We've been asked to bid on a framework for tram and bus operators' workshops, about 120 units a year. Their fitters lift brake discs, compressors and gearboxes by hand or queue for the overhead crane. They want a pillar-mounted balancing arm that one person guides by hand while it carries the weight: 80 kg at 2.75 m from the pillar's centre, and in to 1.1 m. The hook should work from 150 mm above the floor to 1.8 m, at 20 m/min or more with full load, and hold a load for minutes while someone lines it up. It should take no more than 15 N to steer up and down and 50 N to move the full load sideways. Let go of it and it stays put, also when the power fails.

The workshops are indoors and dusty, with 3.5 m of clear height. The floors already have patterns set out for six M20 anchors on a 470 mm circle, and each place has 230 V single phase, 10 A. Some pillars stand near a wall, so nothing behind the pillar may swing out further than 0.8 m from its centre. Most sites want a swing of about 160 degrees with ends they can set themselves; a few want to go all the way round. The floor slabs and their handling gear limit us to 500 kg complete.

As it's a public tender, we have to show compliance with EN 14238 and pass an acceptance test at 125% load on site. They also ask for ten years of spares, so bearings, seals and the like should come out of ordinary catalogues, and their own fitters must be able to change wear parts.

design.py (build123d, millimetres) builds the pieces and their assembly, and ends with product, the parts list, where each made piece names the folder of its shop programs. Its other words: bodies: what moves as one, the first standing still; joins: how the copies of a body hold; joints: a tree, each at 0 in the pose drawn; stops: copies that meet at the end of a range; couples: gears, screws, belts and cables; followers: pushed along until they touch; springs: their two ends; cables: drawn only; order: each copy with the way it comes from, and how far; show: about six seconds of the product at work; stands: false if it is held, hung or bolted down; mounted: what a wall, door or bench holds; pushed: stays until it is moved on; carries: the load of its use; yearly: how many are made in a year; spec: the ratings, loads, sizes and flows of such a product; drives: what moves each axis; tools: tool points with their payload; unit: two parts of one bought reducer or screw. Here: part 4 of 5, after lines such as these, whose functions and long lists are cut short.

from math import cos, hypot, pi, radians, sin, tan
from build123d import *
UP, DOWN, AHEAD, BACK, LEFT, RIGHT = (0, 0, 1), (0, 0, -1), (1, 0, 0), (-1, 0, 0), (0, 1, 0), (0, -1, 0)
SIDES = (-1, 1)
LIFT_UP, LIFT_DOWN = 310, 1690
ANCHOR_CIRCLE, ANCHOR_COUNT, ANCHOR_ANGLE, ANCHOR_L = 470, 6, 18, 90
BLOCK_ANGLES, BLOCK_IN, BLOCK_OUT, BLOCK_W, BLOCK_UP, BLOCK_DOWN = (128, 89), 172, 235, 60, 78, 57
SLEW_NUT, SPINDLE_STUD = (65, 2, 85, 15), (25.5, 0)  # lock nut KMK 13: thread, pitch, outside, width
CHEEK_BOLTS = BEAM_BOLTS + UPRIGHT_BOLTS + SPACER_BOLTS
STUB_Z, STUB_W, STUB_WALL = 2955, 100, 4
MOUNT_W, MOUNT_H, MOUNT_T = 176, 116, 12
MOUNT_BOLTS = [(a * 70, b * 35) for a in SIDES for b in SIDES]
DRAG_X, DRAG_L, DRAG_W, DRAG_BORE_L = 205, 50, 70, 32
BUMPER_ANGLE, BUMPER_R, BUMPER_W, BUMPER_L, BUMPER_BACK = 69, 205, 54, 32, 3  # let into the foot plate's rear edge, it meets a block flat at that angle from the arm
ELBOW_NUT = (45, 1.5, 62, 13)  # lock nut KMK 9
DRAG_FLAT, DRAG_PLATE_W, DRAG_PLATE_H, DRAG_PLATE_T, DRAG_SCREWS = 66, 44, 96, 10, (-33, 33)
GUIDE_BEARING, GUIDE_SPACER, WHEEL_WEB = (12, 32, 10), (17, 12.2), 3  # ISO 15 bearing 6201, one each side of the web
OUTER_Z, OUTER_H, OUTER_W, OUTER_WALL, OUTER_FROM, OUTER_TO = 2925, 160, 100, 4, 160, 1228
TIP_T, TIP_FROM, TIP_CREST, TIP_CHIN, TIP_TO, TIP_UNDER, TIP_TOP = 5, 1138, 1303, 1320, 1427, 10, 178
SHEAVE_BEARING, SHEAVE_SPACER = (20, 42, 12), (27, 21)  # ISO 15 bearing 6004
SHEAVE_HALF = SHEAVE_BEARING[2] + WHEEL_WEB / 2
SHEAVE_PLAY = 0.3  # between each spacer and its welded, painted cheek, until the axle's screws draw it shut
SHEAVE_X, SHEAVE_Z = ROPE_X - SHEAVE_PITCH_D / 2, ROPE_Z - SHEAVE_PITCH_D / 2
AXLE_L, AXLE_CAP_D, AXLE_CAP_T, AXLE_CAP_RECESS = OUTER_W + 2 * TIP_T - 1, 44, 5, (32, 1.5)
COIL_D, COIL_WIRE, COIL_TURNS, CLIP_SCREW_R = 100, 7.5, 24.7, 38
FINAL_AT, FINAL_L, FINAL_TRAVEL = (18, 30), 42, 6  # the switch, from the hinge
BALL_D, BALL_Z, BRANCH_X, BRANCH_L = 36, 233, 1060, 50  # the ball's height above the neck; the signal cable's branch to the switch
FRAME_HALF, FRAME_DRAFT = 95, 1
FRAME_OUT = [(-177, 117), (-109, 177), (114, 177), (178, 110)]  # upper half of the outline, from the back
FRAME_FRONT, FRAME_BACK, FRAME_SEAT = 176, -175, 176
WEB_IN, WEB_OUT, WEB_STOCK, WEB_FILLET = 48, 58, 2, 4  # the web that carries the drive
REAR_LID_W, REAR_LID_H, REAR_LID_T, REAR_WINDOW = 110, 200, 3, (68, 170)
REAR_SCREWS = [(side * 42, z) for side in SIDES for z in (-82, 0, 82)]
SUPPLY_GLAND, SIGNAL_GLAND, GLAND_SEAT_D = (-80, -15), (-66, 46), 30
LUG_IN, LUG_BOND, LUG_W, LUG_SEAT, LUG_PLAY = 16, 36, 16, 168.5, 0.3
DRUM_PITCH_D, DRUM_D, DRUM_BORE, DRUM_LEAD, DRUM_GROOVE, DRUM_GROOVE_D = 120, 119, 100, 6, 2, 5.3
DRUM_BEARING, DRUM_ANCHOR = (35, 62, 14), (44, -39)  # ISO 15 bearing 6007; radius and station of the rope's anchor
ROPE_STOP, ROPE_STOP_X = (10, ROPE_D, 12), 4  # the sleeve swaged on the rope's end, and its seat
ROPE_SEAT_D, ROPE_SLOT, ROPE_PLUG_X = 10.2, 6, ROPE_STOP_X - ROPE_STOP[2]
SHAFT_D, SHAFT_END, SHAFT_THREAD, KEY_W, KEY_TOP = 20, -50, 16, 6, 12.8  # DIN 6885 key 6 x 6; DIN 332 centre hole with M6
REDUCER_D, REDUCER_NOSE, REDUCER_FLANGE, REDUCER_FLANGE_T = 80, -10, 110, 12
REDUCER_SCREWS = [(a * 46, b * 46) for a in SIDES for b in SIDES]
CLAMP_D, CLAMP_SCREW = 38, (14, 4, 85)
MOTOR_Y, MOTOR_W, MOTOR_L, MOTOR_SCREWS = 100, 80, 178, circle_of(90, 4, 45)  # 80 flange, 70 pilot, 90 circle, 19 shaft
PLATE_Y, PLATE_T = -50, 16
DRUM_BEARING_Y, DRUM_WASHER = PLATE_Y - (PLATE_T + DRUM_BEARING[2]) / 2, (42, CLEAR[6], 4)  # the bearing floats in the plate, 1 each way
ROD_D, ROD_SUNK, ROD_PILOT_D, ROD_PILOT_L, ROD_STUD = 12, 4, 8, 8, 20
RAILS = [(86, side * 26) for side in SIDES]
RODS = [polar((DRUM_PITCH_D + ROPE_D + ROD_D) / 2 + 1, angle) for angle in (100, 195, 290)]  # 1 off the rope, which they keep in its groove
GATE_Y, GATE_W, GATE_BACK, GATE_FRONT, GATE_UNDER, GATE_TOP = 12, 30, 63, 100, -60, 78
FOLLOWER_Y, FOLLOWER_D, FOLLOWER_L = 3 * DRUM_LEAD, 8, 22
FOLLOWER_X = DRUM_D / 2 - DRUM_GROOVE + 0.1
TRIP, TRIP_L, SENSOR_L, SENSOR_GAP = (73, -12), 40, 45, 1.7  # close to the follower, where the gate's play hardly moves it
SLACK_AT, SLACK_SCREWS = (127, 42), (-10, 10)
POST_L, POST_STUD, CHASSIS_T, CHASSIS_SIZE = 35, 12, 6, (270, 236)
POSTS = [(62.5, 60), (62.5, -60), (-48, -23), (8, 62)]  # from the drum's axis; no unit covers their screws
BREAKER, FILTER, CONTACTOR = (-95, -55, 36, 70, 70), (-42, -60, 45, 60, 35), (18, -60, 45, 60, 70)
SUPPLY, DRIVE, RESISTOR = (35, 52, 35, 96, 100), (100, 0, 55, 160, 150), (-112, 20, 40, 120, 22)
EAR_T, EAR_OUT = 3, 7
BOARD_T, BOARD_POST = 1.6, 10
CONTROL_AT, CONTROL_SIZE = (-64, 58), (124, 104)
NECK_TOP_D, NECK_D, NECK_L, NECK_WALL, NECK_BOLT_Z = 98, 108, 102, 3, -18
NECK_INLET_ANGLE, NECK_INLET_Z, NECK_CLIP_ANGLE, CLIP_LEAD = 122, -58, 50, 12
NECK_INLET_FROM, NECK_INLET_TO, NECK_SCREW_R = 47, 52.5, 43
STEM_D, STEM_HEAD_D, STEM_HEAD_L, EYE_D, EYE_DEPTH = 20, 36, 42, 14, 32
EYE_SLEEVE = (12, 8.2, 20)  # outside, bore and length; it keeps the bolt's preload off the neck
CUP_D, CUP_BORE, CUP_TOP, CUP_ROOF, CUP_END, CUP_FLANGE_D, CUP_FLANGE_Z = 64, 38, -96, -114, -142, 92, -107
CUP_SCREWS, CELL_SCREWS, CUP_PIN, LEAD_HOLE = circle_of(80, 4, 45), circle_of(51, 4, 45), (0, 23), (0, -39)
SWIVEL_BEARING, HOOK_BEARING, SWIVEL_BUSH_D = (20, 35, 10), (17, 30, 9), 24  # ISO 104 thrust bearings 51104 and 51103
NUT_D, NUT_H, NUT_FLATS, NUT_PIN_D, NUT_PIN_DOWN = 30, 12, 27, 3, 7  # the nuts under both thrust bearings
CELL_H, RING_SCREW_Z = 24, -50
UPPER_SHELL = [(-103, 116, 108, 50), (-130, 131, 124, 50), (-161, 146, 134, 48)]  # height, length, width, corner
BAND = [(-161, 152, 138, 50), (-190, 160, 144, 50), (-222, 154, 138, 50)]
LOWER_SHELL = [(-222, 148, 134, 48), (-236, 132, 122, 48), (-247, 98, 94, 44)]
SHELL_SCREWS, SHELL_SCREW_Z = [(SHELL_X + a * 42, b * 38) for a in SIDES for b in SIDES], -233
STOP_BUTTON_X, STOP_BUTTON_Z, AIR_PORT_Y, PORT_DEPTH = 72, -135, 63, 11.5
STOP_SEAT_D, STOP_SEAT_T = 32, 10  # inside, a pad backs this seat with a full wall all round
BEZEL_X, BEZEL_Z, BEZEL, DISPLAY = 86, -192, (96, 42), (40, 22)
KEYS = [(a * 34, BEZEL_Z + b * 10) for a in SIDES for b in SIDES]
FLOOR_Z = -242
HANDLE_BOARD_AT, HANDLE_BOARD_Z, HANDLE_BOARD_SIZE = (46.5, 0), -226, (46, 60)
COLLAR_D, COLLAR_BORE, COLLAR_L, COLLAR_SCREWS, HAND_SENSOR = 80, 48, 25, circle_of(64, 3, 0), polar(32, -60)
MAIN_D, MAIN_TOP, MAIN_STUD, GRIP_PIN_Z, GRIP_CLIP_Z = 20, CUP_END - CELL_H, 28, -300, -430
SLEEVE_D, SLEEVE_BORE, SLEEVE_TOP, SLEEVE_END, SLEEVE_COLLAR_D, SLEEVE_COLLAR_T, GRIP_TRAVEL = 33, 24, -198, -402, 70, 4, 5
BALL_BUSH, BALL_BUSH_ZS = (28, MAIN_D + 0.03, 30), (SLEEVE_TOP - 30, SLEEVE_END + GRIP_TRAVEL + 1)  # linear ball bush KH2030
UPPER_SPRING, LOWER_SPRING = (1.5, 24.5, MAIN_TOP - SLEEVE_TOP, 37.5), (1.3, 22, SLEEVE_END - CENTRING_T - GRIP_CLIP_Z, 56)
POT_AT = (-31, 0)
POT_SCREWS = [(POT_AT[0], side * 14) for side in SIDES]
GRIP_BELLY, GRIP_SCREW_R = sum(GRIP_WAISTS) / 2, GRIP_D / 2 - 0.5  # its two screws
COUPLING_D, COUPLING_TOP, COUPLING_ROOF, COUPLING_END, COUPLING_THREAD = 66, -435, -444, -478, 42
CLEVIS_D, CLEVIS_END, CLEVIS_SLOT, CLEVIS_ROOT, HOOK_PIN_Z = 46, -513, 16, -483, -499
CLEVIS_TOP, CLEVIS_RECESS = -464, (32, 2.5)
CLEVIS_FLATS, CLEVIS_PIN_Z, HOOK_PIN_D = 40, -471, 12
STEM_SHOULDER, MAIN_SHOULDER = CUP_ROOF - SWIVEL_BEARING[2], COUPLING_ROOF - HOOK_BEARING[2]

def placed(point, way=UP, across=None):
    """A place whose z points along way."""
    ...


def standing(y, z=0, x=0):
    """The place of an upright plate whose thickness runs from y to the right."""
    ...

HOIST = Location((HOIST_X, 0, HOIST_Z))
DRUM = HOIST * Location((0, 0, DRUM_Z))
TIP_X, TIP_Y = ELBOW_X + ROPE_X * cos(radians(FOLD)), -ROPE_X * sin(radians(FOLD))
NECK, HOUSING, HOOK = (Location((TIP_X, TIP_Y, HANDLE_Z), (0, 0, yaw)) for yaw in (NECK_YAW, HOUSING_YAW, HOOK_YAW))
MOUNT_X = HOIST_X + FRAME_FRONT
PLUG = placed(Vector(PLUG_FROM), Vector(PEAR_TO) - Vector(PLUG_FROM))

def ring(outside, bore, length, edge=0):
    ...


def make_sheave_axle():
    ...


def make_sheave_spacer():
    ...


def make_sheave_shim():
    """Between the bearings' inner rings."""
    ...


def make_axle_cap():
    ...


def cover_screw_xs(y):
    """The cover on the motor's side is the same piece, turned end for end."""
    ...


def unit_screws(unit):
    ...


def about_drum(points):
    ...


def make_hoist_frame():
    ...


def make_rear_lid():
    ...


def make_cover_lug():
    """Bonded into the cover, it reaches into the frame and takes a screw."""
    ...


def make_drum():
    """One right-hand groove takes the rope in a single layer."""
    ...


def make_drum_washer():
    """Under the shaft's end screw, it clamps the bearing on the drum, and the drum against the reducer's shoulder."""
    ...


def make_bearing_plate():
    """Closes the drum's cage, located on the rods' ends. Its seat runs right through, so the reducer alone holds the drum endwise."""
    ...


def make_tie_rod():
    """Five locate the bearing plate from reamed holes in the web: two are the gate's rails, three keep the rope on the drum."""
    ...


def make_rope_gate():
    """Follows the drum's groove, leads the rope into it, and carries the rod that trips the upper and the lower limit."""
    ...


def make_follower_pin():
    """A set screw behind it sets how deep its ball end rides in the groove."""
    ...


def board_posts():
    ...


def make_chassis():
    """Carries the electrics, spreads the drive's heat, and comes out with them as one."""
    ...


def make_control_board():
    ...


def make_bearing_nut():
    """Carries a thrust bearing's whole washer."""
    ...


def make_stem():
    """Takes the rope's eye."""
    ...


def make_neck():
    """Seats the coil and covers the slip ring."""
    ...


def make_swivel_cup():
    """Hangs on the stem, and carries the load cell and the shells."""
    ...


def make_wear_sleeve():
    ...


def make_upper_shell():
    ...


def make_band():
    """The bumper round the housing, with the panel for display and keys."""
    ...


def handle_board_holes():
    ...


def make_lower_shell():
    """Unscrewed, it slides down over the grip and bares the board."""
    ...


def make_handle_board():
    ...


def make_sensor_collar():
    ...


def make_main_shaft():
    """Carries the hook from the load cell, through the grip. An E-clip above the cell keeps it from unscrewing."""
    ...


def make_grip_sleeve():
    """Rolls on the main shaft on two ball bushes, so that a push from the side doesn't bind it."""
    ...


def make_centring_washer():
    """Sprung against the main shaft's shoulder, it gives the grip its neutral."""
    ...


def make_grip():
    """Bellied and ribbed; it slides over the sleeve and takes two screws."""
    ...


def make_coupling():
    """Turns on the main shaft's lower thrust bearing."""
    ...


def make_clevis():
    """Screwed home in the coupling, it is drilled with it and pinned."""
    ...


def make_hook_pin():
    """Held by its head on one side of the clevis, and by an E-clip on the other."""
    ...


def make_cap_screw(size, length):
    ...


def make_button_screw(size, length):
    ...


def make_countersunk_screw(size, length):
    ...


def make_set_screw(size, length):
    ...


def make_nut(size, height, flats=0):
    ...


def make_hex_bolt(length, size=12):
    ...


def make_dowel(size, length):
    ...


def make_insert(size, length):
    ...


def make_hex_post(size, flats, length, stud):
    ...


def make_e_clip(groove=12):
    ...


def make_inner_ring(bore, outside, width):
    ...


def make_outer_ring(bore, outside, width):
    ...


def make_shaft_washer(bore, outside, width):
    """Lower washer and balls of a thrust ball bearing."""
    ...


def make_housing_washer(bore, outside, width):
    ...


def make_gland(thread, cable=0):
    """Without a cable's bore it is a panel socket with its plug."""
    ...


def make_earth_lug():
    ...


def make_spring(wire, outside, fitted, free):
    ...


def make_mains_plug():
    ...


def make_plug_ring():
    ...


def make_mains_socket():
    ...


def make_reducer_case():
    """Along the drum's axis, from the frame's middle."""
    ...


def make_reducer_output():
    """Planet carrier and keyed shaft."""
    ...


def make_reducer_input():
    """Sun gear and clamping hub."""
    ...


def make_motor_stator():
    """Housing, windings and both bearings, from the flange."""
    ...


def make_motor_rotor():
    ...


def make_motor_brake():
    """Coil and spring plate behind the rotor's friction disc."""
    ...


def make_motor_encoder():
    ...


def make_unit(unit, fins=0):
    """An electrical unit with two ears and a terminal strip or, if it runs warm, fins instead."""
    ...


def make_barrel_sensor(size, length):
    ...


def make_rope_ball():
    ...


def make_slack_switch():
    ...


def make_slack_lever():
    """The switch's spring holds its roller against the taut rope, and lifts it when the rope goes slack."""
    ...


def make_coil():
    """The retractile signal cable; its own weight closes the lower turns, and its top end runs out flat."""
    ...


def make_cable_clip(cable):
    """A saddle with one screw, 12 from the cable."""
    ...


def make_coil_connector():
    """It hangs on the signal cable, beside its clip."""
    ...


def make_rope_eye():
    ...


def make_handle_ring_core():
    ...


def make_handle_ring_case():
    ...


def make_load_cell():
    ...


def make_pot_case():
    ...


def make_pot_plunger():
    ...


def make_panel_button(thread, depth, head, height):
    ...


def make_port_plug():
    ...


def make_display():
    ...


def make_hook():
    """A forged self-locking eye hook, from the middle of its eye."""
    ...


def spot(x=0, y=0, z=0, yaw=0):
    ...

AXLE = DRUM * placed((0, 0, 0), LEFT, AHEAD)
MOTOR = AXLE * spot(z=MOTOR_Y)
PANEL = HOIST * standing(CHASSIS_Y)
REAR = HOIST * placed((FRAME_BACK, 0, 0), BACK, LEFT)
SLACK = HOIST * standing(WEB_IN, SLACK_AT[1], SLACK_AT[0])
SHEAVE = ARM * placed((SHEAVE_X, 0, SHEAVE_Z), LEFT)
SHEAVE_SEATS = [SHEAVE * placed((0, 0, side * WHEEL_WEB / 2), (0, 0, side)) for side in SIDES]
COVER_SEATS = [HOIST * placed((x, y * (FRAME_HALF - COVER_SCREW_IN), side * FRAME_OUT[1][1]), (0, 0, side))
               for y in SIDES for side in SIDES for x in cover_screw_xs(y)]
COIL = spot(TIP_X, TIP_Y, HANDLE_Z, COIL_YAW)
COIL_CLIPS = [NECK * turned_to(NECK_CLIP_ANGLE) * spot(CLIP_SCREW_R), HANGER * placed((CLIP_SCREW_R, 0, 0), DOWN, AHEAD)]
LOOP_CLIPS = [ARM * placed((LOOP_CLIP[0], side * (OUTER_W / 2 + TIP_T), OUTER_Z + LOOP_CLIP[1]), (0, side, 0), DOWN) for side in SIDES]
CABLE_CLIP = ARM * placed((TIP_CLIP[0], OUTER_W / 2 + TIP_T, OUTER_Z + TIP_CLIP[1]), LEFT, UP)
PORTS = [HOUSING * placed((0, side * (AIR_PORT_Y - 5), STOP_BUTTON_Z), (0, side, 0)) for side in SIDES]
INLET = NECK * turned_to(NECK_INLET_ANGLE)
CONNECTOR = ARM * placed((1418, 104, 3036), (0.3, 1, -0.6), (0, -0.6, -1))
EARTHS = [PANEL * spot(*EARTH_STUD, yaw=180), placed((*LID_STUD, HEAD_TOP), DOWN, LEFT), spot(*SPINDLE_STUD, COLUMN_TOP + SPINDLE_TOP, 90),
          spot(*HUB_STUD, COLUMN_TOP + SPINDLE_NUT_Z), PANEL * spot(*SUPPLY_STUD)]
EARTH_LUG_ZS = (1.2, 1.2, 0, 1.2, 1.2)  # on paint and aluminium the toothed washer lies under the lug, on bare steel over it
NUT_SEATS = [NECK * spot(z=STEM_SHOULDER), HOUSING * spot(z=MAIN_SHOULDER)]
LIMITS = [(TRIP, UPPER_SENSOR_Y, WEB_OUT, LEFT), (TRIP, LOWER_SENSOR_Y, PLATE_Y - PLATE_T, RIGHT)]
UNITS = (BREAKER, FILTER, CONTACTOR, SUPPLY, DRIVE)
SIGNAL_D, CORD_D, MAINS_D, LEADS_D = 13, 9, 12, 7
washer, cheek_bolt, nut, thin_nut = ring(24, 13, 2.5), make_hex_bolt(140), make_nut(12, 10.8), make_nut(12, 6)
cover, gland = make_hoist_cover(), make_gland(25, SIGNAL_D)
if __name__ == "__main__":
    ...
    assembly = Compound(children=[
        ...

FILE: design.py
        *[place * make_inner_ring(*SHEAVE_BEARING) for place in SHEAVE_SEATS],  # Sheave inner ring
        *[place * make_outer_ring(*SHEAVE_BEARING) for place in SHEAVE_SEATS],  # Sheave outer ring
        SHEAVE * spot(z=-WHEEL_WEB / 2) * make_sheave_shim(),  # Sheave shim-1

        SHEAVE * spot(z=-AXLE_L / 2) * make_sheave_axle(),  # Sheave axle-1
        *[SHEAVE * spot(z=z) * make_sheave_spacer() for z in (SHEAVE_PLAY - OUTER_W / 2, SHEAVE_HALF)],  # Sheave spacer
        *[SHEAVE * placed((0, 0, side * (OUTER_W / 2 + TIP_T)), (0, 0, side)) * make_axle_cap() for side in SIDES],  # Axle cap
        *[SHEAVE * placed((0, 0, side * (OUTER_W / 2 + TIP_T + AXLE_CAP_T - AXLE_CAP_RECESS[1])), (0, 0, side)) * make_cap_screw(8, 20) for side in SIDES],  # Axle screw
        COIL * make_coil(),  # Coiled cable-1
        *[place * make_cable_clip(COIL_WIRE) for place in COIL_CLIPS + LOOP_CLIPS],  # Coil clip
        CABLE_CLIP * make_cable_clip(SIGNAL_D),  # Cable clip-1
        *[place * spot(z=1) * make_button_screw(4, 6) for place in (*COIL_CLIPS, *LOOP_CLIPS, CABLE_CLIP)],  # Clip screw
        CONNECTOR * make_coil_connector(),  # Coil connector-1

        HOIST * make_hoist_frame(),  # Hoist frame-1
        *[placed((MOUNT_X + MOUNT_T, y, STUB_Z + z), AHEAD) * washer for y, z in MOUNT_BOLTS],  # Mount washer
        *[placed((MOUNT_X + MOUNT_T + 2.5, y, STUB_Z + z), AHEAD) * make_hex_bolt(35) for y, z in MOUNT_BOLTS],  # Mount bolt
        *[HOIST * placed((0, side * FRAME_HALF, 0), (0, side, 0), (-side, 0, 0)) * cover for side in SIDES],  # Hoist cover
        *[HOIST * placed((x, y * FRAME_HALF, 0), (y * side, 0, 0), (0, y, 0)) * make_cover_lug() for y in SIDES for side in SIDES for x in cover_screw_xs(y)],  # Cover lug
        *[place * make_countersunk_screw(4, 20) for place in COVER_SEATS],  # Cover screw
        *[place * spot(z=LUG_SEAT - LUG_PLAY - FRAME_OUT[1][1]) * make_insert(4, 8) for place in COVER_SEATS],  # Cover insert
        REAR * make_rear_lid(),  # Rear lid-1
        *[REAR * spot(x, y, REAR_LID_T) * make_button_screw(4, 12) for x, y in REAR_SCREWS],  # Rear screw
        HOIST * placed((*SUPPLY_GLAND, -FRAME_SEAT), DOWN) * make_gland(20, CORD_D),  # Hoist gland-1
        HOIST * placed((FRAME_FRONT, *SIGNAL_GLAND), AHEAD) * make_gland(20),  # Signal socket-1
        PLUG * make_mains_plug(),  # Mains plug-1
        PLUG * make_plug_ring(),  # Plug ring-1
        PLUG * make_mains_socket(),  # Mains socket-1
        AXLE * make_reducer_case(),  # Reducer case-1
        AXLE * make_reducer_output(),  # Reducer output-1
        AXLE * make_reducer_input(),  # Reducer input-1
        *[AXLE * spot(x, y, WEB_OUT + REDUCER_FLANGE_T) * make_cap_screw(8, 25) for x, y in REDUCER_SCREWS],  # Reducer screw
        AXLE * placed(CLAMP_SCREW, LEFT) * make_cap_screw(4, 12),  # Clamp screw-1
        MOTOR * make_motor_stator(),  # Motor stator-1
        MOTOR * make_motor_rotor(),  # Motor rotor-1
        MOTOR * make_motor_brake(),  # Motor brake-1
        MOTOR * make_motor_encoder(),  # Motor encoder-1
        *[MOTOR * spot(x, y, 8) * make_cap_screw(5, 20) for x, y in MOTOR_SCREWS],  # Motor screw
        AXLE * make_drum(),  # Drum-1
        AXLE * placed((ROPE_PLUG_X - 12, -DRUM_ANCHOR[0], DRUM_ANCHOR[1]), BACK) * make_set_screw(12, 12),  # Rope screw-1
        AXLE * placed((ROPE_STOP_X, -DRUM_ANCHOR[0], DRUM_ANCHOR[1]), BACK) * ring(*ROPE_STOP),  # Rope stop-1
        AXLE * spot(z=DRUM_BEARING_Y) * make_inner_ring(*DRUM_BEARING),  # Drum inner ring-1
        AXLE * spot(z=DRUM_BEARING_Y) * make_outer_ring(*DRUM_BEARING),  # Drum outer ring-1
        AXLE * spot(z=DRUM_BEARING_Y - DRUM_WASHER[2]) * make_drum_washer(),  # Drum washer-1
        AXLE * placed((0, 0, DRUM_BEARING_Y - DRUM_WASHER[2]), DOWN) * make_cap_screw(6, 30),  # Drum screw-1
        DRUM * standing(PLATE_Y) * make_bearing_plate(),  # Bearing plate-1
        *[DRUM * placed((x, PLATE_Y - ROD_SUNK, z), LEFT) * make_tie_rod() for x, z in RAILS + RODS],  # Tie rod
        *[DRUM * placed((x, WEB_OUT, z), LEFT) * ring(12, 6.4, 1.6) for x, z in RAILS + RODS],  # Rod washer
        *[DRUM * placed((x, WEB_OUT + 1.6, z), LEFT) * make_nut(6, 5.2, 10) for x, z in RAILS + RODS],  # Rod nut
        *[DRUM * standing(PLATE_Y - PLATE_T, z, x) * make_cap_screw(6, 25) for x, z in RAILS + RODS],  # Plate screw
        *[DRUM * standing(PLATE_Y - PLATE_T, z, x) * make_hex_post(6, 10, POST_L, POST_STUD) for x, z in POSTS],  # Chassis post
        DRUM * standing(GATE_Y) * make_rope_gate(),  # Rope gate-1
        DRUM * placed((FOLLOWER_X, FOLLOWER_Y, 0), AHEAD) * make_follower_pin(),  # Follower pin-1
        DRUM * placed((FOLLOWER_X + FOLLOWER_L + 20, FOLLOWER_Y, 0), AHEAD) * make_set_screw(10, 20),  # Follower screw-1
        DRUM * placed((TRIP[0], GATE_Y - TRIP_L / 2, TRIP[1]), LEFT) * make_dowel(8, TRIP_L),  # Trip rod-1
        *[DRUM * placed((x, y, z), way) * make_barrel_sensor(12, SENSOR_L) for (x, z), y, _, way in LIMITS],  # Limit sensor
        *[DRUM * placed((x, y, z), way) * thin_nut for (x, z), _, y, way in LIMITS],  # Sensor nut
        SLACK * make_slack_switch(),  # Slack switch-1
        SLACK * make_slack_lever(),  # Slack lever-1
        *[SLACK * spot(0, y, 14) * make_cap_screw(4, 20) for y in SLACK_SCREWS],  # Slack screw
        PANEL * spot(z=-CHASSIS_T) * make_chassis(),  # Chassis-1
        *[PANEL * spot(x, y) * make_countersunk_screw(6, 16) for x, y in about_drum(POSTS)],  # Chassis screw
        PANEL * spot(*BREAKER[:2]) * make_unit(BREAKER),  # Breaker-1
        PANEL * spot(*FILTER[:2]) * make_unit(FILTER),  # Mains filter-1
        PANEL * spot(*CONTACTOR[:2]) * make_unit(CONTACTOR),  # Contactor-1
        PANEL * spot(*SUPPLY[:2]) * make_unit(SUPPLY),  # Power supply-1
        PANEL * spot(*DRIVE[:2]) * make_unit(DRIVE, 14),  # Servo drive-1
        HOIST * placed((RESISTOR[0], WEB_OUT, RESISTOR[1]), LEFT, AHEAD) * make_unit(RESISTOR, 2),  # Braking resistor-1
        *[PANEL * spot(x, y, EAR_T) * make_cap_screw(4, 10) for unit in UNITS for x, y in unit_screws(unit)],  # Unit screw
        *[HOIST * placed((x, WEB_OUT + EAR_T, z), LEFT) * make_cap_screw(4, 10) for x, z in unit_screws(RESISTOR)],  # Unit screw
        *[place * spot(z=0 if z else 0.8) * ring(8, 4.3, 1.2) for place, z in zip(EARTHS, EARTH_LUG_ZS)],  # Earth washer
        *[place * spot(z=z) * make_earth_lug() for place, z in zip(EARTHS, EARTH_LUG_ZS)],  # Earth lug
        *[place * spot(z=2) * make_button_screw(4, 8) for place in EARTHS],  # Earth screw
        *[PANEL * spot(x, y) * make_hex_post(3, 5.5, BOARD_POST, CHASSIS_T) for x, y in board_posts()],  # Board post
        PANEL * spot(*CONTROL_AT, BOARD_POST) * make_control_board(),  # Control board-1
        *[PANEL * spot(x, y, BOARD_POST + BOARD_T) * make_cap_screw(3, 6) for x, y in board_posts()],  # Board screw

        NECK * make_stem(),  # Stem-1
        NECK * spot(z=NECK_BOLT_Z) * make_rope_eye(),  # Rope eye-1
        NECK * spot(z=BALL_Z) * make_rope_ball(),  # Rope ball-1
        NECK * make_neck(),  # Neck-1
        NECK * placed((STEM_HEAD_D / 2, 0, NECK_BOLT_Z), AHEAD) * ring(*EYE_SLEEVE),  # Eye sleeve-1
        NECK * placed((STEM_HEAD_D / 2 + EYE_SLEEVE[2], 0, NECK_BOLT_Z), AHEAD) * make_cap_screw(8, 55),  # Eye bolt-1
        NECK * placed((0, NECK_SCREW_R, NECK_BOLT_Z), LEFT) * make_cap_screw(5, 30),  # Neck screw-1
        INLET * placed((NECK_INLET_TO, 0, NECK_INLET_Z), AHEAD) * make_gland(16, COIL_WIRE),  # Neck gland-1
        INLET * placed((NECK_INLET_FROM, 0, NECK_INLET_Z), BACK) * make_nut(16, 3, 19),  # Gland nut-1
        COIL_CLIPS[0] * make_insert(4, 8),  # Neck insert-1
        HOUSING * make_handle_ring_core(),  # Handle ring core-1
        HOUSING * placed((STEM_D / 2 + 12, 0, RING_SCREW_Z), AHEAD) * make_set_screw(4, 12),  # Ring screw-1
        HOUSING * make_handle_ring_case(),  # Handle ring case-1
        HOUSING * spot(*CUP_PIN, CUP_TOP - 8) * make_dowel(4, 16),  # Ring pin-1
        HOUSING * make_swivel_cup(),  # Swivel cup-1
        HOUSING * spot(z=CUP_ROOF + 0.5) * make_wear_sleeve(),  # Wear sleeve-1
        HOUSING * spot(z=STEM_SHOULDER) * make_shaft_washer(*SWIVEL_BEARING),  # Swivel shaft washer-1
        HOUSING * spot(z=STEM_SHOULDER) * make_housing_washer(*SWIVEL_BEARING),  # Swivel housing washer-1
        *[place * make_bearing_nut() for place in NUT_SEATS],  # Bearing nut
        *[place * placed((-14, 0, -NUT_PIN_DOWN), AHEAD) * make_dowel(NUT_PIN_D, 28) for place in NUT_SEATS],  # Nut pin
        HOUSING * spot(z=MAIN_TOP) * make_load_cell(),  # Load cell-1
        *[HOUSING * placed((x, y, MAIN_TOP + 2), DOWN) * make_cap_screw(5, 30) for x, y in CELL_SCREWS],  # Cell screw
        HOUSING * make_upper_shell(),  # Upper shell-1
        *[HOUSING * spot(x, y, UPPER_SHELL[0][0]) * make_cap_screw(4, 10) for x, y in CUP_SCREWS],  # Cup screw
        HOUSING * make_band(),  # Band-1
        HOUSING * make_lower_shell(),  # Lower shell-1
        *[HOUSING * placed((x, y, BAND[0][0]), DOWN) * make_insert(4, 8) for x, y in SHELL_SCREWS],  # Shell insert
        *[HOUSING * placed((x, y, SHELL_SCREW_Z), DOWN) * make_cap_screw(4, 80) for x, y in SHELL_SCREWS],  # Shell screw
        HOUSING * placed((STOP_BUTTON_X, 0, STOP_BUTTON_Z), AHEAD) * make_panel_button(16, 22, 29, 16),  # Stop button-1
        *[HOUSING * placed((BEZEL_X, y, z), AHEAD) * make_panel_button(12, 20, 14, 4) for y, z in KEYS],  # Key
        HOUSING * placed((BEZEL_X - 4, 0, BEZEL_Z), AHEAD, LEFT) * make_display(),  # Display-1
        PORTS[0] * make_port_plug(),  # Port plug-1
        PORTS[1] * make_panel_button(12, PORT_DEPTH, 14, 4),  # Release button-1
        HOUSING * placed((STOP_BUTTON_X - STOP_SEAT_T, 0, STOP_BUTTON_Z), BACK) * make_nut(16, 3, 20),  # Stop nut-1
        *[HOUSING * placed((BEZEL_X - 4, y, z), BACK) * make_nut(12, 3, 15) for y, z in KEYS],  # Panel nut
        *[HOUSING * placed((0, side * (AIR_PORT_Y - 13), STOP_BUTTON_Z), (0, -side, 0)) * make_nut(12, 3, 15) for side in SIDES],  # Panel nut
        HOUSING * spot(*HANDLE_BOARD_AT, HANDLE_BOARD_Z) * make_handle_board(),  # Handle board-1
        *[HOUSING * spot(x, y, HANDLE_BOARD_Z + BOARD_T) * make_cap_screw(3, 6) for x, y in handle_board_holes()],  # Board screw
        *[HOUSING * spot(x, y, HANDLE_BOARD_Z) * make_insert(3, 5) for x, y in handle_board_holes()],  # Small insert
        *[HOUSING * spot(x, y, FLOOR_Z) * make_insert(3, 5) for x, y in POT_SCREWS],  # Small insert
        *[HOUSING * spot(x, y, FLOOR_Z + 2) * make_cap_screw(3, 6) for x, y in POT_SCREWS],  # Pot screw
        HOUSING * spot(*POT_AT, FLOOR_Z) * make_pot_case(),  # Pot case-1
        HOUSING * spot(*POT_AT, FLOOR_Z) * make_pot_plunger(),  # Pot plunger-1
        HOUSING * spot(z=LOWER_SHELL[-1][0]) * make_sensor_collar(),  # Sensor collar-1
        *[HOUSING * spot(x, y, FLOOR_Z) * make_cap_screw(4, 16) for x, y in COLLAR_SCREWS],  # Collar screw
        HOUSING * spot(*HAND_SENSOR, LOWER_SHELL[-1][0] - COLLAR_L) * make_barrel_sensor(8, COLLAR_L),  # Hand sensor-1
        HOUSING * make_main_shaft(),  # Main shaft-1
        HOUSING * spot(z=MAIN_TOP + CELL_H + 0.1) * make_e_clip(),  # Cell clip-1
        HOUSING * make_grip_sleeve(),  # Grip sleeve-1
        *[HOUSING * spot(z=z) * ring(*BALL_BUSH, 0.5) for z in BALL_BUSH_ZS],  # Ball bush
        HOUSING * make_grip(),  # Grip-1
        *[HOUSING * placed((0, side * GRIP_SCREW_R, GRIP_BELLY), (0, side, 0)) * make_countersunk_screw(4, 10) for side in SIDES],  # Grip screw
        HOUSING * spot(z=SLEEVE_END) * make_centring_washer(),  # Centring washer-1
        HOUSING * placed((-16, 0, GRIP_PIN_Z), AHEAD) * make_dowel(5, 32),  # Grip pin-1
        HOUSING * spot(z=SLEEVE_TOP) * make_spring(*UPPER_SPRING),  # Upper grip spring-1
        HOUSING * spot(z=GRIP_CLIP_Z) * make_spring(*LOWER_SPRING),  # Lower grip spring-1
        HOUSING * spot(z=GRIP_CLIP_Z - 1.3) * make_e_clip(),  # Grip clip-1
        HOOK * make_coupling(),  # Coupling-1
        HOOK * spot(z=MAIN_SHOULDER) * make_shaft_washer(*HOOK_BEARING),  # Hook shaft washer-1
        HOOK * spot(z=MAIN_SHOULDER) * make_housing_washer(*HOOK_BEARING),  # Hook housing washer-1
        HOOK * make_clevis(),  # Clevis-1
        HOOK * placed((-30, 0, CLEVIS_PIN_Z), AHEAD) * make_dowel(4, 60),  # Clevis pin-1
        HOOK * placed((CLEVIS_FLATS / 2, 0, HOOK_PIN_Z), BACK) * make_hook_pin(),  # Hook pin-1
        HOOK * placed((-CLEVIS_FLATS / 2 - 0.2, 0, HOOK_PIN_Z), BACK, UP) * make_e_clip(9),  # Hook clip-1
        HOOK * spot(z=HOOK_PIN_Z) * make_hook(),  # Hook-1
    ])


# The product

def one(*names):
    return [f"{name}-1" for name in names]


def some(name, last, first=1):
    return [f"{name}-{k}" for k in range(first, last + 1)]


def world(place, *point):
    return [round(v, 3) for v in (place * Location(point)).position]


def heading(place, way):
    return [round(v, 6) for v in (place * Location(way)).position - place.position]


def thread(male, size, pitch, start, end):
    return {"male": male, "d": size, "pitch": pitch, "from": list(start), "to": list(end)}


def made(material, finish, *names, **more):
    return {name: {"folder": name.lower().replace(" ", "_"), "material": material, "finish": finish, **more} for name in names}


def bought(what, finish=None, material=None, **parts):
    """A unit and the grams of its parts."""
    return {name.replace("_", " "): {"bought": what, "finish": finish, "material": material, "grams": grams} for name, grams in parts.items()}


def standard(what, *names, **more):
    return {name: {"bought": what, **more} for name in names}


S235, S355, ALLOY, FREE_CUTTING = "mild steel S235", "structural steel S355", "alloy steel 42CrMo4", "free-cutting steel 11SMnPb30"
ALUMINIUM, ACETAL, STAINLESS = "aluminium 6061-T6", "acetal (POM)", "stainless steel 304"
YELLOW, ORANGE, BLACK = "#fbb515 paint", "#f0561d paint", "black plastic"

PIECES = {
    **made(S235, YELLOW, "Base plate", "Gusset", "Column tube", "Track ring", "Column cap", "Head shell", "Hub ring", "Lid ring", "Head lid",
           "Inner beam", "Hoist stub", "Hoist plate", "Cheek", "Cheek spacer", "Upright", "Foot plate", "Drag block", "Fold stop", "Stop rib",
           "Upper fork plate", "Lower fork plate", "Root plate", "Outer beam", "Tip cheek", "Nose plate", "Roof plate", "Coil hanger", "Switch shelf", "Limit flap"),
    **made(S355, YELLOW, "Hub", "Elbow barrel"),
    **made(S235, "zinc steel", "Stop block", "Roller spacer", "Sheave spacer", "Sheave shim", "Drum washer"),
    **made(S235, "blackened steel", "Rope carrier", "Carrier strap"),
    **made(S355, "blackened steel", "Carrier pivot", "Drag pad", "Drag plate", "Elbow pad"),
    **made(ALLOY, "steel", "Spindle", "Elbow pin", "Roller pin", "Stem", "Bearing nut"),
    **made("hardened shaft steel", "steel", "Main shaft"),
    **made("steel C45", "steel", "Upper sleeve", "Lower sleeve", "Sheave axle", "Drum", "Tie rod", "Follower pin", "Guide spacer"),
    **made(FREE_CUTTING, "zinc steel", "Axle cap", "Elbow cap"),
    **made("phosphor bronze", "bronze", "Wear sleeve"),
    **made("phenolic laminate", "#6b4526 plastic", "Pivot bush", "Drag shoe", "Elbow shoe"),
    **made("spring steel", "steel", "Upper grip spring", "Lower grip spring"),
    **made("PA6", BLACK, "Roller"),
    **made("PA6", "#efe6c4 plastic", "Guide wheel", "Sheave"),
    **made(ACETAL, BLACK, "Rope bush", "Sensor collar", "Rope guard"),
    **made(ACETAL, "white plastic", "Rope gate", "Centring washer"),
    **made("aluminium A356", ORANGE, "Hoist frame"),
    **made("aluminium 5052-H32", ORANGE, "Rear lid"),
    **made(ALUMINIUM, "aluminium", "Bearing plate", "Chassis", "Grip sleeve"),
    **made("aluminium 7075-T6", "aluminium", "Swivel cup"),
    **made(STAINLESS, "stainless steel", "Coupling", "Clevis", "Hook pin"),
    **made("ABS V0", "#54585f plastic", "Hoist cover"), **made("ABS", "#54585f plastic", "Cover lug"),
    **made("PA12", ORANGE, "Upper shell", "Lower shell"),
    **made("PA12", "black paint", "Neck", "Band", "Grip"),
    **made("FR4", "green plastic", "Control board", "Handle board"),

    **standard("ISO7089 M20", "Anchor washer"), **standard("ISO4032 M20", "Anchor nut"),
    **standard("ISO4017 M12x140", "Cheek bolt", finish=YELLOW), **standard("ISO4032 M12", "Cheek nut", finish=YELLOW),
    **standard("ISO7089 M12", "Cheek washer", finish=YELLOW), **standard("ISO7089 M12", "Mount washer"),
    **standard("ISO4017 M12x35", "Mount bolt"), **standard("ISO4017 M12x30", "Slew drag screw"), **standard("ISO4017 M12x25", "Elbow drag screw"),
    **standard("ISO4035 M12", "Drag nut"), **standard("ISO4035 M12x1", "Sensor nut", "Switch nut"), **standard("ISO4032 M6", "Rod nut"), **standard("ISO7089 M6", "Rod washer"),
    **standard("ISO4017 M12x50", "Guide screw", finish="blackened steel"), **standard("ISO4762 M12x35", "Spindle screw"),
    **standard("ISO4017 M10x55", "Block screw"), **standard("ISO4035 M10", "Block nut"), **standard("ISO4762 M6x30", "Drum screw"), **standard("ISO7380 M4x20", "Bush screw"),
    **standard("ISO4762 M8x55", "Eye bolt"), **standard("ISO4762 M8x30", "Drag block screw"),
    **standard("ISO4762 M8x25", "Reducer screw"), **standard("ISO4762 M8x20", "Drag plate screw", "Axle screw"),
    **standard("ISO4762 M6x25", "Plate screw"), **standard("ISO4762 M6x16", "Cap screw", "Bumper screw"), **standard("ISO4762 M5x30", "Cell screw", "Neck screw"), **standard("ISO4762 M5x20", "Motor screw"),
    **standard("ISO10642 M5x16", "Pin screw"), **standard("ISO4762 M4x80", "Shell screw"), **standard("ISO4762 M4x20", "Slack screw"),
    **standard("ISO4762 M4x16", "Collar screw"), **standard("ISO4762 M4x12", "Clamp screw"), **standard("ISO4026 M4x12", "Ring screw"),
    **standard("ISO4762 M4x10", "Unit screw", "Cup screw"), **standard("ISO4762 M3x6", "Board screw", "Pot screw"),
    **standard("ISO7380 M6x16", "Lid screw"), **standard("ISO7380 M4x12", "Rear screw"), **standard("ISO7380 M4x8", "Earth screw"), **standard("ISO7380 M4x6", "Clip screw"),
    **standard("ISO10642 M6x16", "Chassis screw"), **standard("ISO10642 M4x20", "Cover screw", "Guard screw"), **standard("ISO10642 M4x10", "Grip screw"),
    **standard("ISO4026 M10x20", "Follower screw"), **standard("ISO4026 M12x12", "Rope screw"),
    **standard("INSERT M4x8", "Cover insert", "Shell insert", "Neck insert"), **standard("INSERT M3x5", "Small insert"),
    **standard("ISO2338 6x50", "Torque pin"), **standard("ISO2338 5x32", "Grip pin"), **standard("ISO2338 4x16", "Ring pin"), **standard("ISO2338 8x100", "Beam cross pin"),
    **standard("DIN6799 12", "Grip clip", "Cell clip"), **standard("DIN6799 9", "Hook clip"),
    **standard("BEARING 6205", "Roller inner ring", "Roller outer ring"), **standard("BEARING 6201", "Guide inner ring", "Guide outer ring"),
    **standard("BEARING 6004", "Sheave inner ring", "Sheave outer ring"),

    **bought("bonded anchor stud M20", "zinc steel", "steel", Anchor=210),
    **bought("cone of tapered roller bearing 30214", "steel", "steel", Slew_cone=850), **bought("cup of tapered roller bearing 30214", "steel", "steel", Slew_cup=400),
    **bought("countersunk socket screw ISO 10642 M16 x 40", "zinc steel", "steel", Roller_screw=75), **bought("circlip DIN 471, 25 x 1.2", "blackened steel", "spring steel", Roller_clip=2),
    **bought("spring pin ISO 8752, 3 x 28", "blackened steel", "spring steel", Nut_pin=1), **bought("spring pin ISO 8752, 4 x 60", "stainless steel", "stainless steel", Clevis_pin=4),
    **bought("linear ball bush KH2030", "steel", "steel", Ball_bush=33),
    **bought("tapered roller bearing 30210", "steel", "steel", Elbow_cone=360, Elbow_cup=180),
    **bought("ball bearing 6007-2RS", "steel", "steel", Drum_inner_ring=55, Drum_outer_ring=100),
    **bought("thrust ball bearing 51104", "steel", "steel", Swivel_shaft_washer=24, Swivel_housing_washer=13),
    **bought("thrust ball bearing 51103", "steel", "steel", Hook_shaft_washer=16, Hook_housing_washer=9),
    **bought("lip seal 100 x 125 x 12", "black rubber", "rubber NBR", Slew_seal=60),
    **bought("lip seal 65 x 90 x 10", "black rubber", "rubber NBR", Elbow_seal=40), **bought("lip seal 50 x 80 x 8", "black rubber", "rubber NBR", Waist_seal=32),
    **bought("lock nut KMK 13, with locking screw", "steel", "steel", Slew_nut=240), **bought("lock nut KMK 9, with locking screw", "steel", "steel", Elbow_nut=120),
    **bought("disc springs DIN 2093 C20, seven in series, 8.05 free", "blackened steel", "spring steel", Slew_drag_spring=6),
    **bought("disc springs DIN 2093 A31.5, seven in series, 17.15 free", "blackened steel", "spring steel", Elbow_drag_spring=55),
    **bought("grooved pin ISO 8740, 8 x 40", "steel", "steel", Trip_rod=16), **bought("grooved pin ISO 8745, 6 x 20", "zinc steel", "steel", Flap_pin=4),
    **bought("grooved pin ISO 8740, 6 x 80", "zinc steel", "steel", Flap_cross_pin=18),
    **bought("extension spring DIN 2097, 2.8 x 20, 5.1 N/mm, 104 mm free, 42 N initial tension", "zinc steel", "spring steel", Flap_spring=66),
    **bought("slip ring with torque fork, 3 ways 250 V 15 A", "aluminium", "aluminium", Slip_ring_core=200, Slip_ring_case=450),
    **bought("through-bore slip ring, 8 ways 2 A", "aluminium", "aluminium", Handle_ring_core=60, Handle_ring_case=110),
    **bought("toothed lock washer DIN 6798 M4", "zinc steel", "steel", Earth_washer=0.3), **bought("ring lug M4", "tin", "copper", Earth_lug=1),
    **bought("snap-in strain relief grommet, 20 mm hole, 12 mm cable", BLACK, "PA6", Inlet_grip=3),
    **bought("snap-in strain relief grommet, 20 mm hole, 7 mm cable", BLACK, "PA6", Outlet_grip=3),
    **bought("snap-in strain relief grommet, 20 mm hole, 13 mm cable", BLACK, "PA6", Root_grommet=3),
    **bought("polyurethane buffer block 54 x 20 x 32 on a steel back", "#e8b23c plastic", "TPU", Bumper=55),
    **bought("buffer 50 x 45, M10 stud", "#c8202c plastic", "TPU", Buffer=130),
    **bought("cable gland M25", BLACK, "PA6", Gland=22), **bought("cable gland M20", "nickel", "brass", Hoist_gland=38),
    **bought("cable gland M16", "nickel", "brass", Neck_gland=24), **bought("gland nut M16 x 1.5", "nickel", "brass", Gland_nut=3),
    **bought("cable clip 8 mm", "zinc steel", "steel", Coil_clip=3), **bought("cable clip 13 mm", "zinc steel", "steel", Cable_clip=4),
    **bought("coiled cable, 7 cores 0.5 mm2, PUR", "black rubber", "TPU", Coiled_cable=480),
    **bought("inline connector, 7 pins", "nickel", "brass", Coil_connector=55), **bought("panel socket M20 with plug, 7 pins", "nickel", "brass", Signal_socket=60),
    **bought("inline locking plug and socket 250 V 20 A", BLACK, "PA6", Mains_plug=130, Mains_socket=140),
    **bought("inline locking plug and socket 250 V 20 A", "#d8d6cc plastic", "PA6", Plug_ring=60),
    **bought("planetary reducer 40:1, size 80, 110 N m, 176 N m peak", "steel", "steel", Reducer_case=2000, Reducer_output=550, Reducer_input=200),
    **bought("servo motor 230 V 750 W, 2.4 N m, 3000 rpm, with 24 V spring brake and absolute encoder", "black paint", "aluminium",
             Motor_stator=1900, Motor_rotor=950, Motor_brake=600, Motor_encoder=150),
    **bought("servo drive 230 V 750 W, 4.8 A, 14 A peak, with safe torque off, travel inhibits and brake contact", "#3a3d42 plastic", "PC-ABS V0", Servo_drive=1100),
    **bought("power supply 24 V 60 W", "aluminium", "aluminium", Power_supply=300),
    **bought("contactor 230 V 12 A, 24 V coil, with mirror contact", "grey plastic", "PA6 V0", Contactor=230),
    **bought("mains filter 250 V 10 A", "tin", "steel", Mains_filter=160),
    **bought("circuit breaker 2 poles C10", "white plastic", "PA6 V0", Breaker=210),
    **bought("braking resistor 50 ohm 100 W", "aluminium", "aluminium", Braking_resistor=220),
    **bought("inductive limit sensor M12, 24 V PNP, normally closed", "nickel", "brass", Limit_sensor=25),
    **bought("plunger limit switch M12, 24 V, normally closed with positive opening, trips at 1.2 mm of 6", "nickel", "brass", Final_switch=30, Final_plunger=4),
    **bought("moulded cable branch, 13 to 3.5 mm", "black rubber", "TPU", Cable_branch=18), **bought("split ball stop 36 mm for 5 mm rope", BLACK, "PA6", Rope_ball=35),
    **bought("optical hand sensor M8, 24 V", BLACK, "PC", Hand_sensor=6),
    **bought("slack-rope switch with roller lever", BLACK, "PA6", Slack_switch=35, Slack_lever=10),
    **bought("hexagon post M6 x 35", "zinc steel", "steel", Chassis_post=28), **bought("hexagon post M3 x 10", "brass", "brass", Board_post=2),
    **bought("swaged eye terminal for 5 mm rope", "stainless steel", "stainless steel", Rope_eye=55), **bought("spacer sleeve 12 x 8.2 x 20", "zinc steel", "steel", Eye_sleeve=9),
    **bought("swaged stop sleeve for 5 mm rope", "copper", "copper", Rope_stop=6),
    **bought("load cell 5 kN", "stainless steel", "stainless steel", Load_cell=380),
    **bought("slide potentiometer 10 k, 12 mm, spring return", BLACK, "PA6", Pot_case=9, Pot_plunger=2),
    **bought("emergency stop button 16 mm, latching, two normally closed contacts", "#e0303c plastic", "PC", Stop_button=18),
    **bought("push button 12 mm", BLACK, "PC", Key=5), **bought("short push button 12 mm, 24 V 2 A, normally open", BLACK, "PC", Release_button=5), **bought("display module, 4 digits", "#39424a plastic", "PC", Display=9),
    **bought("blanking plug M12", "nickel", "brass", Port_plug=14),
    **bought("panel nut M12 x 1", "nickel", "brass", Panel_nut=2), **bought("panel nut M16 x 1", "nickel", "brass", Stop_nut=3),
    **bought("self-locking eye hook, 0.5 t", "#c8202c paint", "steel", Hook=480),
}

THREADS = {
    "Anchor": [thread(True, 20, 2.5, (0, 0, -10), (0, 0, -ANCHOR_L))],
    "Slew nut": [thread(False, *SLEW_NUT[:2], (0, 0, 0), (0, 0, SLEW_NUT[3]))],
    "Elbow nut": [thread(False, *ELBOW_NUT[:2], (0, 0, 0), (0, 0, ELBOW_NUT[3]))],
    "Slip ring core": [thread(True, 24, 1.5, (0, 0, 0), (0, 0, -15))],
    "Roller screw": [thread(True, 16, 2, (0, 0, -10), (0, 0, -40))],
    "Neck gland": [thread(True, 16, 1.5, (0, 0, 0), (0, 0, -9))],
    "Gland nut": [thread(False, 16, 1.5, (0, 0, 0), (0, 0, 3))],
    "Buffer": [thread(True, 10, 1.5, (0, 0, 0), (0, 0, -15))],
    "Gland": [thread(True, 25, 1.5, (0, 0, 0), (0, 0, -9))],
    **{name: [thread(True, 20, 1.5, (0, 0, 0), (0, 0, -9))] for name in ("Hoist gland", "Signal socket")},
    "Reducer case": [thread(False, 5, 0.8, (x, y, MOTOR_Y), (x, y, MOTOR_Y - 14)) for x, y in MOTOR_SCREWS],
    "Reducer output": [thread(False, 6, 1, (0, 0, SHAFT_END), (0, 0, SHAFT_END + SHAFT_THREAD))],
    "Reducer input": [thread(False, 4, 0.7, (CLAMP_SCREW[0], -0.75, CLAMP_SCREW[2]), (CLAMP_SCREW[0], -11, CLAMP_SCREW[2]))],
    "Handle ring core": [thread(False, 4, 0.7, (STEM_D / 2, 0, RING_SCREW_Z), (22, 0, RING_SCREW_Z))],
    "Drag block": [thread(False, 12, 1.75, (DRAG_BORE_L, 0, 0), (DRAG_L, 0, 0))],
    "Drag plate": [thread(False, 12, 1.75, (0, 0, 0), (0, 0, DRAG_PLATE_T))],
    "Limit sensor": [thread(True, 12, 1, (0, 0, 0), (0, 0, SENSOR_L))],
    "Final switch": [thread(True, 12, 1, (0, 0, FINAL_TRAVEL + 2), (0, 0, FINAL_TRAVEL + 2 + FINAL_L))],
    "Hand sensor": [thread(True, 8, 1, (0, 0, 0), (0, 0, COLLAR_L))],
    "Chassis post": [thread(True, 6, 1, (0, 0, 0), (0, 0, -POST_STUD)), thread(False, 6, 1, (0, 0, POST_L), (0, 0, POST_L - 14))],
    "Board post": [thread(True, 3, 0.5, (0, 0, 0), (0, 0, -CHASSIS_T)), thread(False, 3, 0.5, (0, 0, BOARD_POST), (0, 0, BOARD_POST - 7))],
    "Load cell": [thread(False, 16, 1.5, (0, 0, 0), (0, 0, CELL_H - 2))],
    "Stop button": [thread(True, 16, 1, (0, 0, 0), (0, 0, -16))],
    "Key": [thread(True, 12, 1, (0, 0, 0), (0, 0, -14))],
    **{name: [thread(True, 12, 1, (0, 0, 0), (0, 0, -PORT_DEPTH))] for name in ("Port plug", "Release button")},
    "Panel nut": [thread(False, 12, 1, (0, 0, 0), (0, 0, 3))],
    "Stop nut": [thread(False, 16, 1, (0, 0, 0), (0, 0, 3))],
    "Coupling": [thread(False, COUPLING_THREAD, 1.5, (0, 0, COUPLING_END), (0, 0, COUPLING_END + 16))],
    "Clevis": [thread(True, COUPLING_THREAD, 1.5, (0, 0, COUPLING_END + 3), (0, 0, CLEVIS_TOP))],
}
for name, listed in THREADS.items():
    PIECES[name]["threads"] = listed
PIECES["Coiled cable"]["flexible"] = True

BOLTS = len(CHEEK_BOLTS)
DRIVE_EARTH, LID_EARTH, HUB_EARTH, SUPPLY_EARTH = ([f"Earth {part}-{k}" for part in ("washer", "lug", "screw")] for k in (1, 2, 4, 5))
SPINDLE_EARTH = ["Earth lug-3", "Earth washer-3", "Earth screw-3"]
HOIST_COPIES = [
    *one("Hoist frame", "Rear lid", "Reducer case", "Motor stator", "Motor brake", "Motor encoder", "Drum outer ring", "Bearing plate", "Slack switch", "Chassis",
         "Breaker", "Mains filter", "Contactor", "Power supply", "Servo drive", "Braking resistor", "Control board", "Hoist gland", "Signal socket"), *DRIVE_EARTH, *SUPPLY_EARTH,
    *some("Mount washer", 4), *some("Mount bolt", 4), *some("Hoist cover", 2), *some("Cover lug", 8), *some("Cover screw", 8), *some("Cover insert", 8), *some("Rear screw", 6),
    *some("Reducer screw", 4), *some("Motor screw", 4), *some("Tie rod", 5), *some("Rod washer", 5), *some("Rod nut", 5), *some("Plate screw", 5), *some("Chassis post", 4),
    *some("Limit sensor", 2), *some("Sensor nut", 2), *some("Slack screw", 2), *some("Chassis screw", 4), *some("Unit screw", 12), *some("Board post", 4), *some("Board screw", 4)]

BODIES = {
    "column": one("Base plate", "Column tube"),
    "inner link": [
        *one("Head shell", "Hub", "Slew seal", "Lid ring", "Head lid", "Torque pin", "Inner beam", "Hoist stub", "Hoist plate", "Upright", "Foot plate",
             "Drag block", "Drag shoe", "Drag pad", "Slew drag screw", "Slew drag spring", "Elbow shoe", "Elbow pad", "Elbow drag screw", "Elbow drag spring",
             "Elbow barrel", "Drag plate", "Outlet grip"), *some("Lid screw", 4), *some("Bumper screw", 4), *LID_EARTH, *HUB_EARTH,
        *some("Cheek spacer", BOLTS), *some("Cheek washer", 2 * BOLTS), *some("Cheek bolt", BOLTS), *some("Cheek nut", BOLTS), *some("Roller inner ring", 4),
        *(copy for name in ("Slew cup", "Hub ring", "Cheek", "Roller pin", "Roller spacer", "Roller clip", "Roller screw", "Waist seal", "Drag nut", "Fold stop",
                            "Stop rib", "Buffer", "Bumper", "Gland", "Drag block screw", "Drag plate screw", "Elbow cup", "Elbow seal") for copy in some(name, 2)), *HOIST_COPIES],
    "outer link": [
        *one("Upper sleeve", "Lower sleeve", "Elbow nut", "Elbow pin", "Elbow cap", "Upper fork plate", "Lower fork plate", "Outer beam", "Nose plate", "Roof plate",
             "Pivot bush", "Coil hanger", "Sheave shim", "Sheave axle", "Coiled cable", "Rope guard", "Coil connector", "Cable clip",
             "Switch shelf", "Final switch", "Switch nut", "Cable branch", "Beam cross pin", "Flap spring"),
        *some("Coil clip", 4, 2), *some("Clip screw", 5, 2), *some("Root grommet", 2), *some("Guard screw", 2), *some("Gland", 4, 3), *some("Cap screw", 4),
        *(copy for name in ("Elbow cone", "Pin screw", "Root plate", "Tip cheek", "Sheave inner ring", "Sheave spacer", "Axle cap", "Axle screw") for copy in some(name, 2))],
    "rope carrier": [*one("Rope carrier", "Carrier pivot", "Carrier strap"), *some("Guide inner ring", 4), *some("Guide spacer", 6), *some("Guide screw", 2)],
    "limit flap": [*one("Limit flap", "Rope bush", "Flap cross pin"), *some("Flap pin", 2), *some("Bush screw", 2)],
    "final plunger": one("Final plunger"),
    "handle stem": one("Stem", "Rope eye", "Rope ball", "Neck", "Eye sleeve", "Eye bolt", "Neck insert", "Handle ring core", "Ring screw", "Swivel shaft washer", "Bearing nut", "Nut pin",
                       "Coil clip", "Clip screw", "Neck screw", "Neck gland", "Gland nut"),
    "handle": [
        *one("Handle ring case", "Ring pin", "Swivel cup", "Wear sleeve", "Swivel housing washer", "Load cell", "Upper shell", "Band", "Lower shell", "Stop button", "Stop nut",
             "Display", "Handle board", "Pot case", "Sensor collar", "Hand sensor", "Main shaft", "Grip pin", "Upper grip spring", "Lower grip spring", "Grip clip",
             "Hook shaft washer", "Cell clip", "Port plug", "Release button"), "Bearing nut-2", "Nut pin-2", *some("Board screw", 6, 5), *some("Collar screw", 3), *some("Panel nut", 6), *some("Pot screw", 2),
        *(copy for name in ("Cell screw", "Cup screw", "Shell insert", "Shell screw", "Small insert", "Key") for copy in some(name, 4))],
    "grip": [*one("Grip sleeve", "Grip"), *some("Ball bush", 2), *some("Grip screw", 2)],
    "centring washer": one("Centring washer"),
    "slip ring": one("Slip ring case"),
    "pot plunger": one("Pot plunger"),
    "coupling": one("Coupling", "Hook housing washer", "Clevis", "Clevis pin", "Hook pin", "Hook clip"),
    "hook": one("Hook"),
    "plug": one("Mains plug", "Plug ring", "Mains socket"),
    "drum": one("Drum", "Reducer output", "Rope screw", "Rope stop", "Drum inner ring", "Drum washer", "Drum screw"),
    "rotor": one("Motor rotor", "Reducer input", "Clamp screw"),
    "gate": one("Rope gate", "Follower pin", "Follower screw", "Trip rod"),
    "slack lever": one("Slack lever"),
    "sheave": ["Sheave-1", *some("Sheave outer ring", 2)],
    **{f"roller {k}": [f"Roller-{k}", *some("Roller outer ring", 2 * k, 2 * k - 1)] for k in (1, 2)},
    **{f"guide wheel {k}": [f"Guide wheel-{k}", *some("Guide outer ring", 2 * k, 2 * k - 1)] for k in (1, 2)},
}


def joined(kind, first, *others):
    return [[first, other, kind] for other in others]


JOINS = [
    *joined("weld", "Column tube-1", *one("Base plate", "Track ring", "Column cap"), *some("Gusset", 6)),
    *joined("weld", "Base plate-1", *some("Gusset", 6)),
    *joined("weld", "Hub-1", *some("Hub ring", 2)),
    *joined("weld", "Head shell-1", *some("Hub ring", 2), *one("Lid ring", "Inner beam", "Hoist stub")),
    *joined("weld", "Hoist stub-1", "Hoist plate-1"),
    *joined("weld", "Inner beam-1", "Elbow barrel-1", *some("Fold stop", 2), *some("Stop rib", 2)),
    *joined("weld", "Foot plate-1", "Upright-1"),
    *(join for name in one("Outer beam", "Upper fork plate", "Lower fork plate") for join in joined("weld", name, *some("Root plate", 2))),
    *(join for name in one("Outer beam", "Nose plate", "Roof plate", "Switch shelf") for join in joined("weld", name, *some("Tip cheek", 2))),
    *joined("weld", "Coil hanger-1", "Nose plate-1"), *joined("weld", "Rope carrier-1", "Carrier pivot-1"),
    *joined("press", "Hub-1", *some("Slew cup", 2), *one("Slew seal", "Torque pin")),
    *joined("press", "Elbow barrel-1", *some("Elbow cup", 2), *some("Elbow seal", 2), *some("Waist seal", 2)),
    *([f"Roller clip-{k}", f"Roller pin-{k}", "snap"] for k in (1, 2)),
    *(join for k in (1, 2) for join in joined("press", f"Roller-{k}", *some("Roller outer ring", 2 * k, 2 * k - 1))),
    *(join for k in (1, 2) for join in joined("press", f"Guide wheel-{k}", *some("Guide outer ring", 2 * k, 2 * k - 1))),
    *joined("press", "Sheave-1", *some("Sheave outer ring", 2)),
    *joined("press", "Elbow pin-1", "Pivot bush-1"),
    *joined("press", "Limit flap-1", *some("Flap pin", 2), "Flap cross pin-1"), *([f"Root grommet-{k}", f"Root plate-{k}", "snap"] for k in (1, 2)),
    *joined("snap", "Inlet grip-1", "Column tube-1"), *joined("snap", "Outlet grip-1", "Head shell-1"),
    *joined("press", "Rope gate-1", *one("Follower pin", "Trip rod")),
    *joined("clamp", "Reducer input-1", "Motor rotor-1"),
    *joined("glue", "Hoist cover-1", *some("Cover lug", 4)), *joined("glue", "Hoist cover-2", *some("Cover lug", 8, 5)),
    *([f"Cover lug-{k}", f"Cover insert-{k}", "press"] for k in range(1, 9)),
    *joined("press", "Neck-1", "Neck insert-1"),
    *joined("press", "Upper shell-1", *some("Shell insert", 4)), *joined("press", "Lower shell-1", *some("Small insert", 4)),
    *joined("press", "Swivel cup-1", *one("Wear sleeve", "Ring pin")),
    *([clip, shaft, "snap"] for clip, shaft in (one("Grip clip", "Main shaft"), one("Cell clip", "Main shaft"), one("Hook clip", "Hook pin"))),
    *([f"Bearing nut-{k}", f"Nut pin-{k}", "press"] for k in (1, 2)), *joined("press", "Clevis-1", "Clevis pin-1"),
    *joined("glue", "Band-1", "Display-1"),
    *joined("press", "Main shaft-1", "Grip pin-1"), *joined("press", "Grip sleeve-1", *some("Ball bush", 2)),
]


def joint(name, kind, on, moves, at, axis, **more):
    return {"name": name, "type": kind, "on": on, "moves": moves, "at": list(at), "axis": list(axis), **more}


DRUM_MM_PER_DEGREE = pi * DRUM_PITCH_D / 360
DRUM_RANGE = [-LIFT_UP / DRUM_MM_PER_DEGREE, LIFT_DOWN / DRUM_MM_PER_DEGREE]
SLEW_RANGE = [BLOCK_ANGLES[0] + BUMPER_ANGLE - 360, BLOCK_ANGLES[1] - BUMPER_ANGLE]
ROPE_DROP = (TIP_X, TIP_Y, SHEAVE_Z)
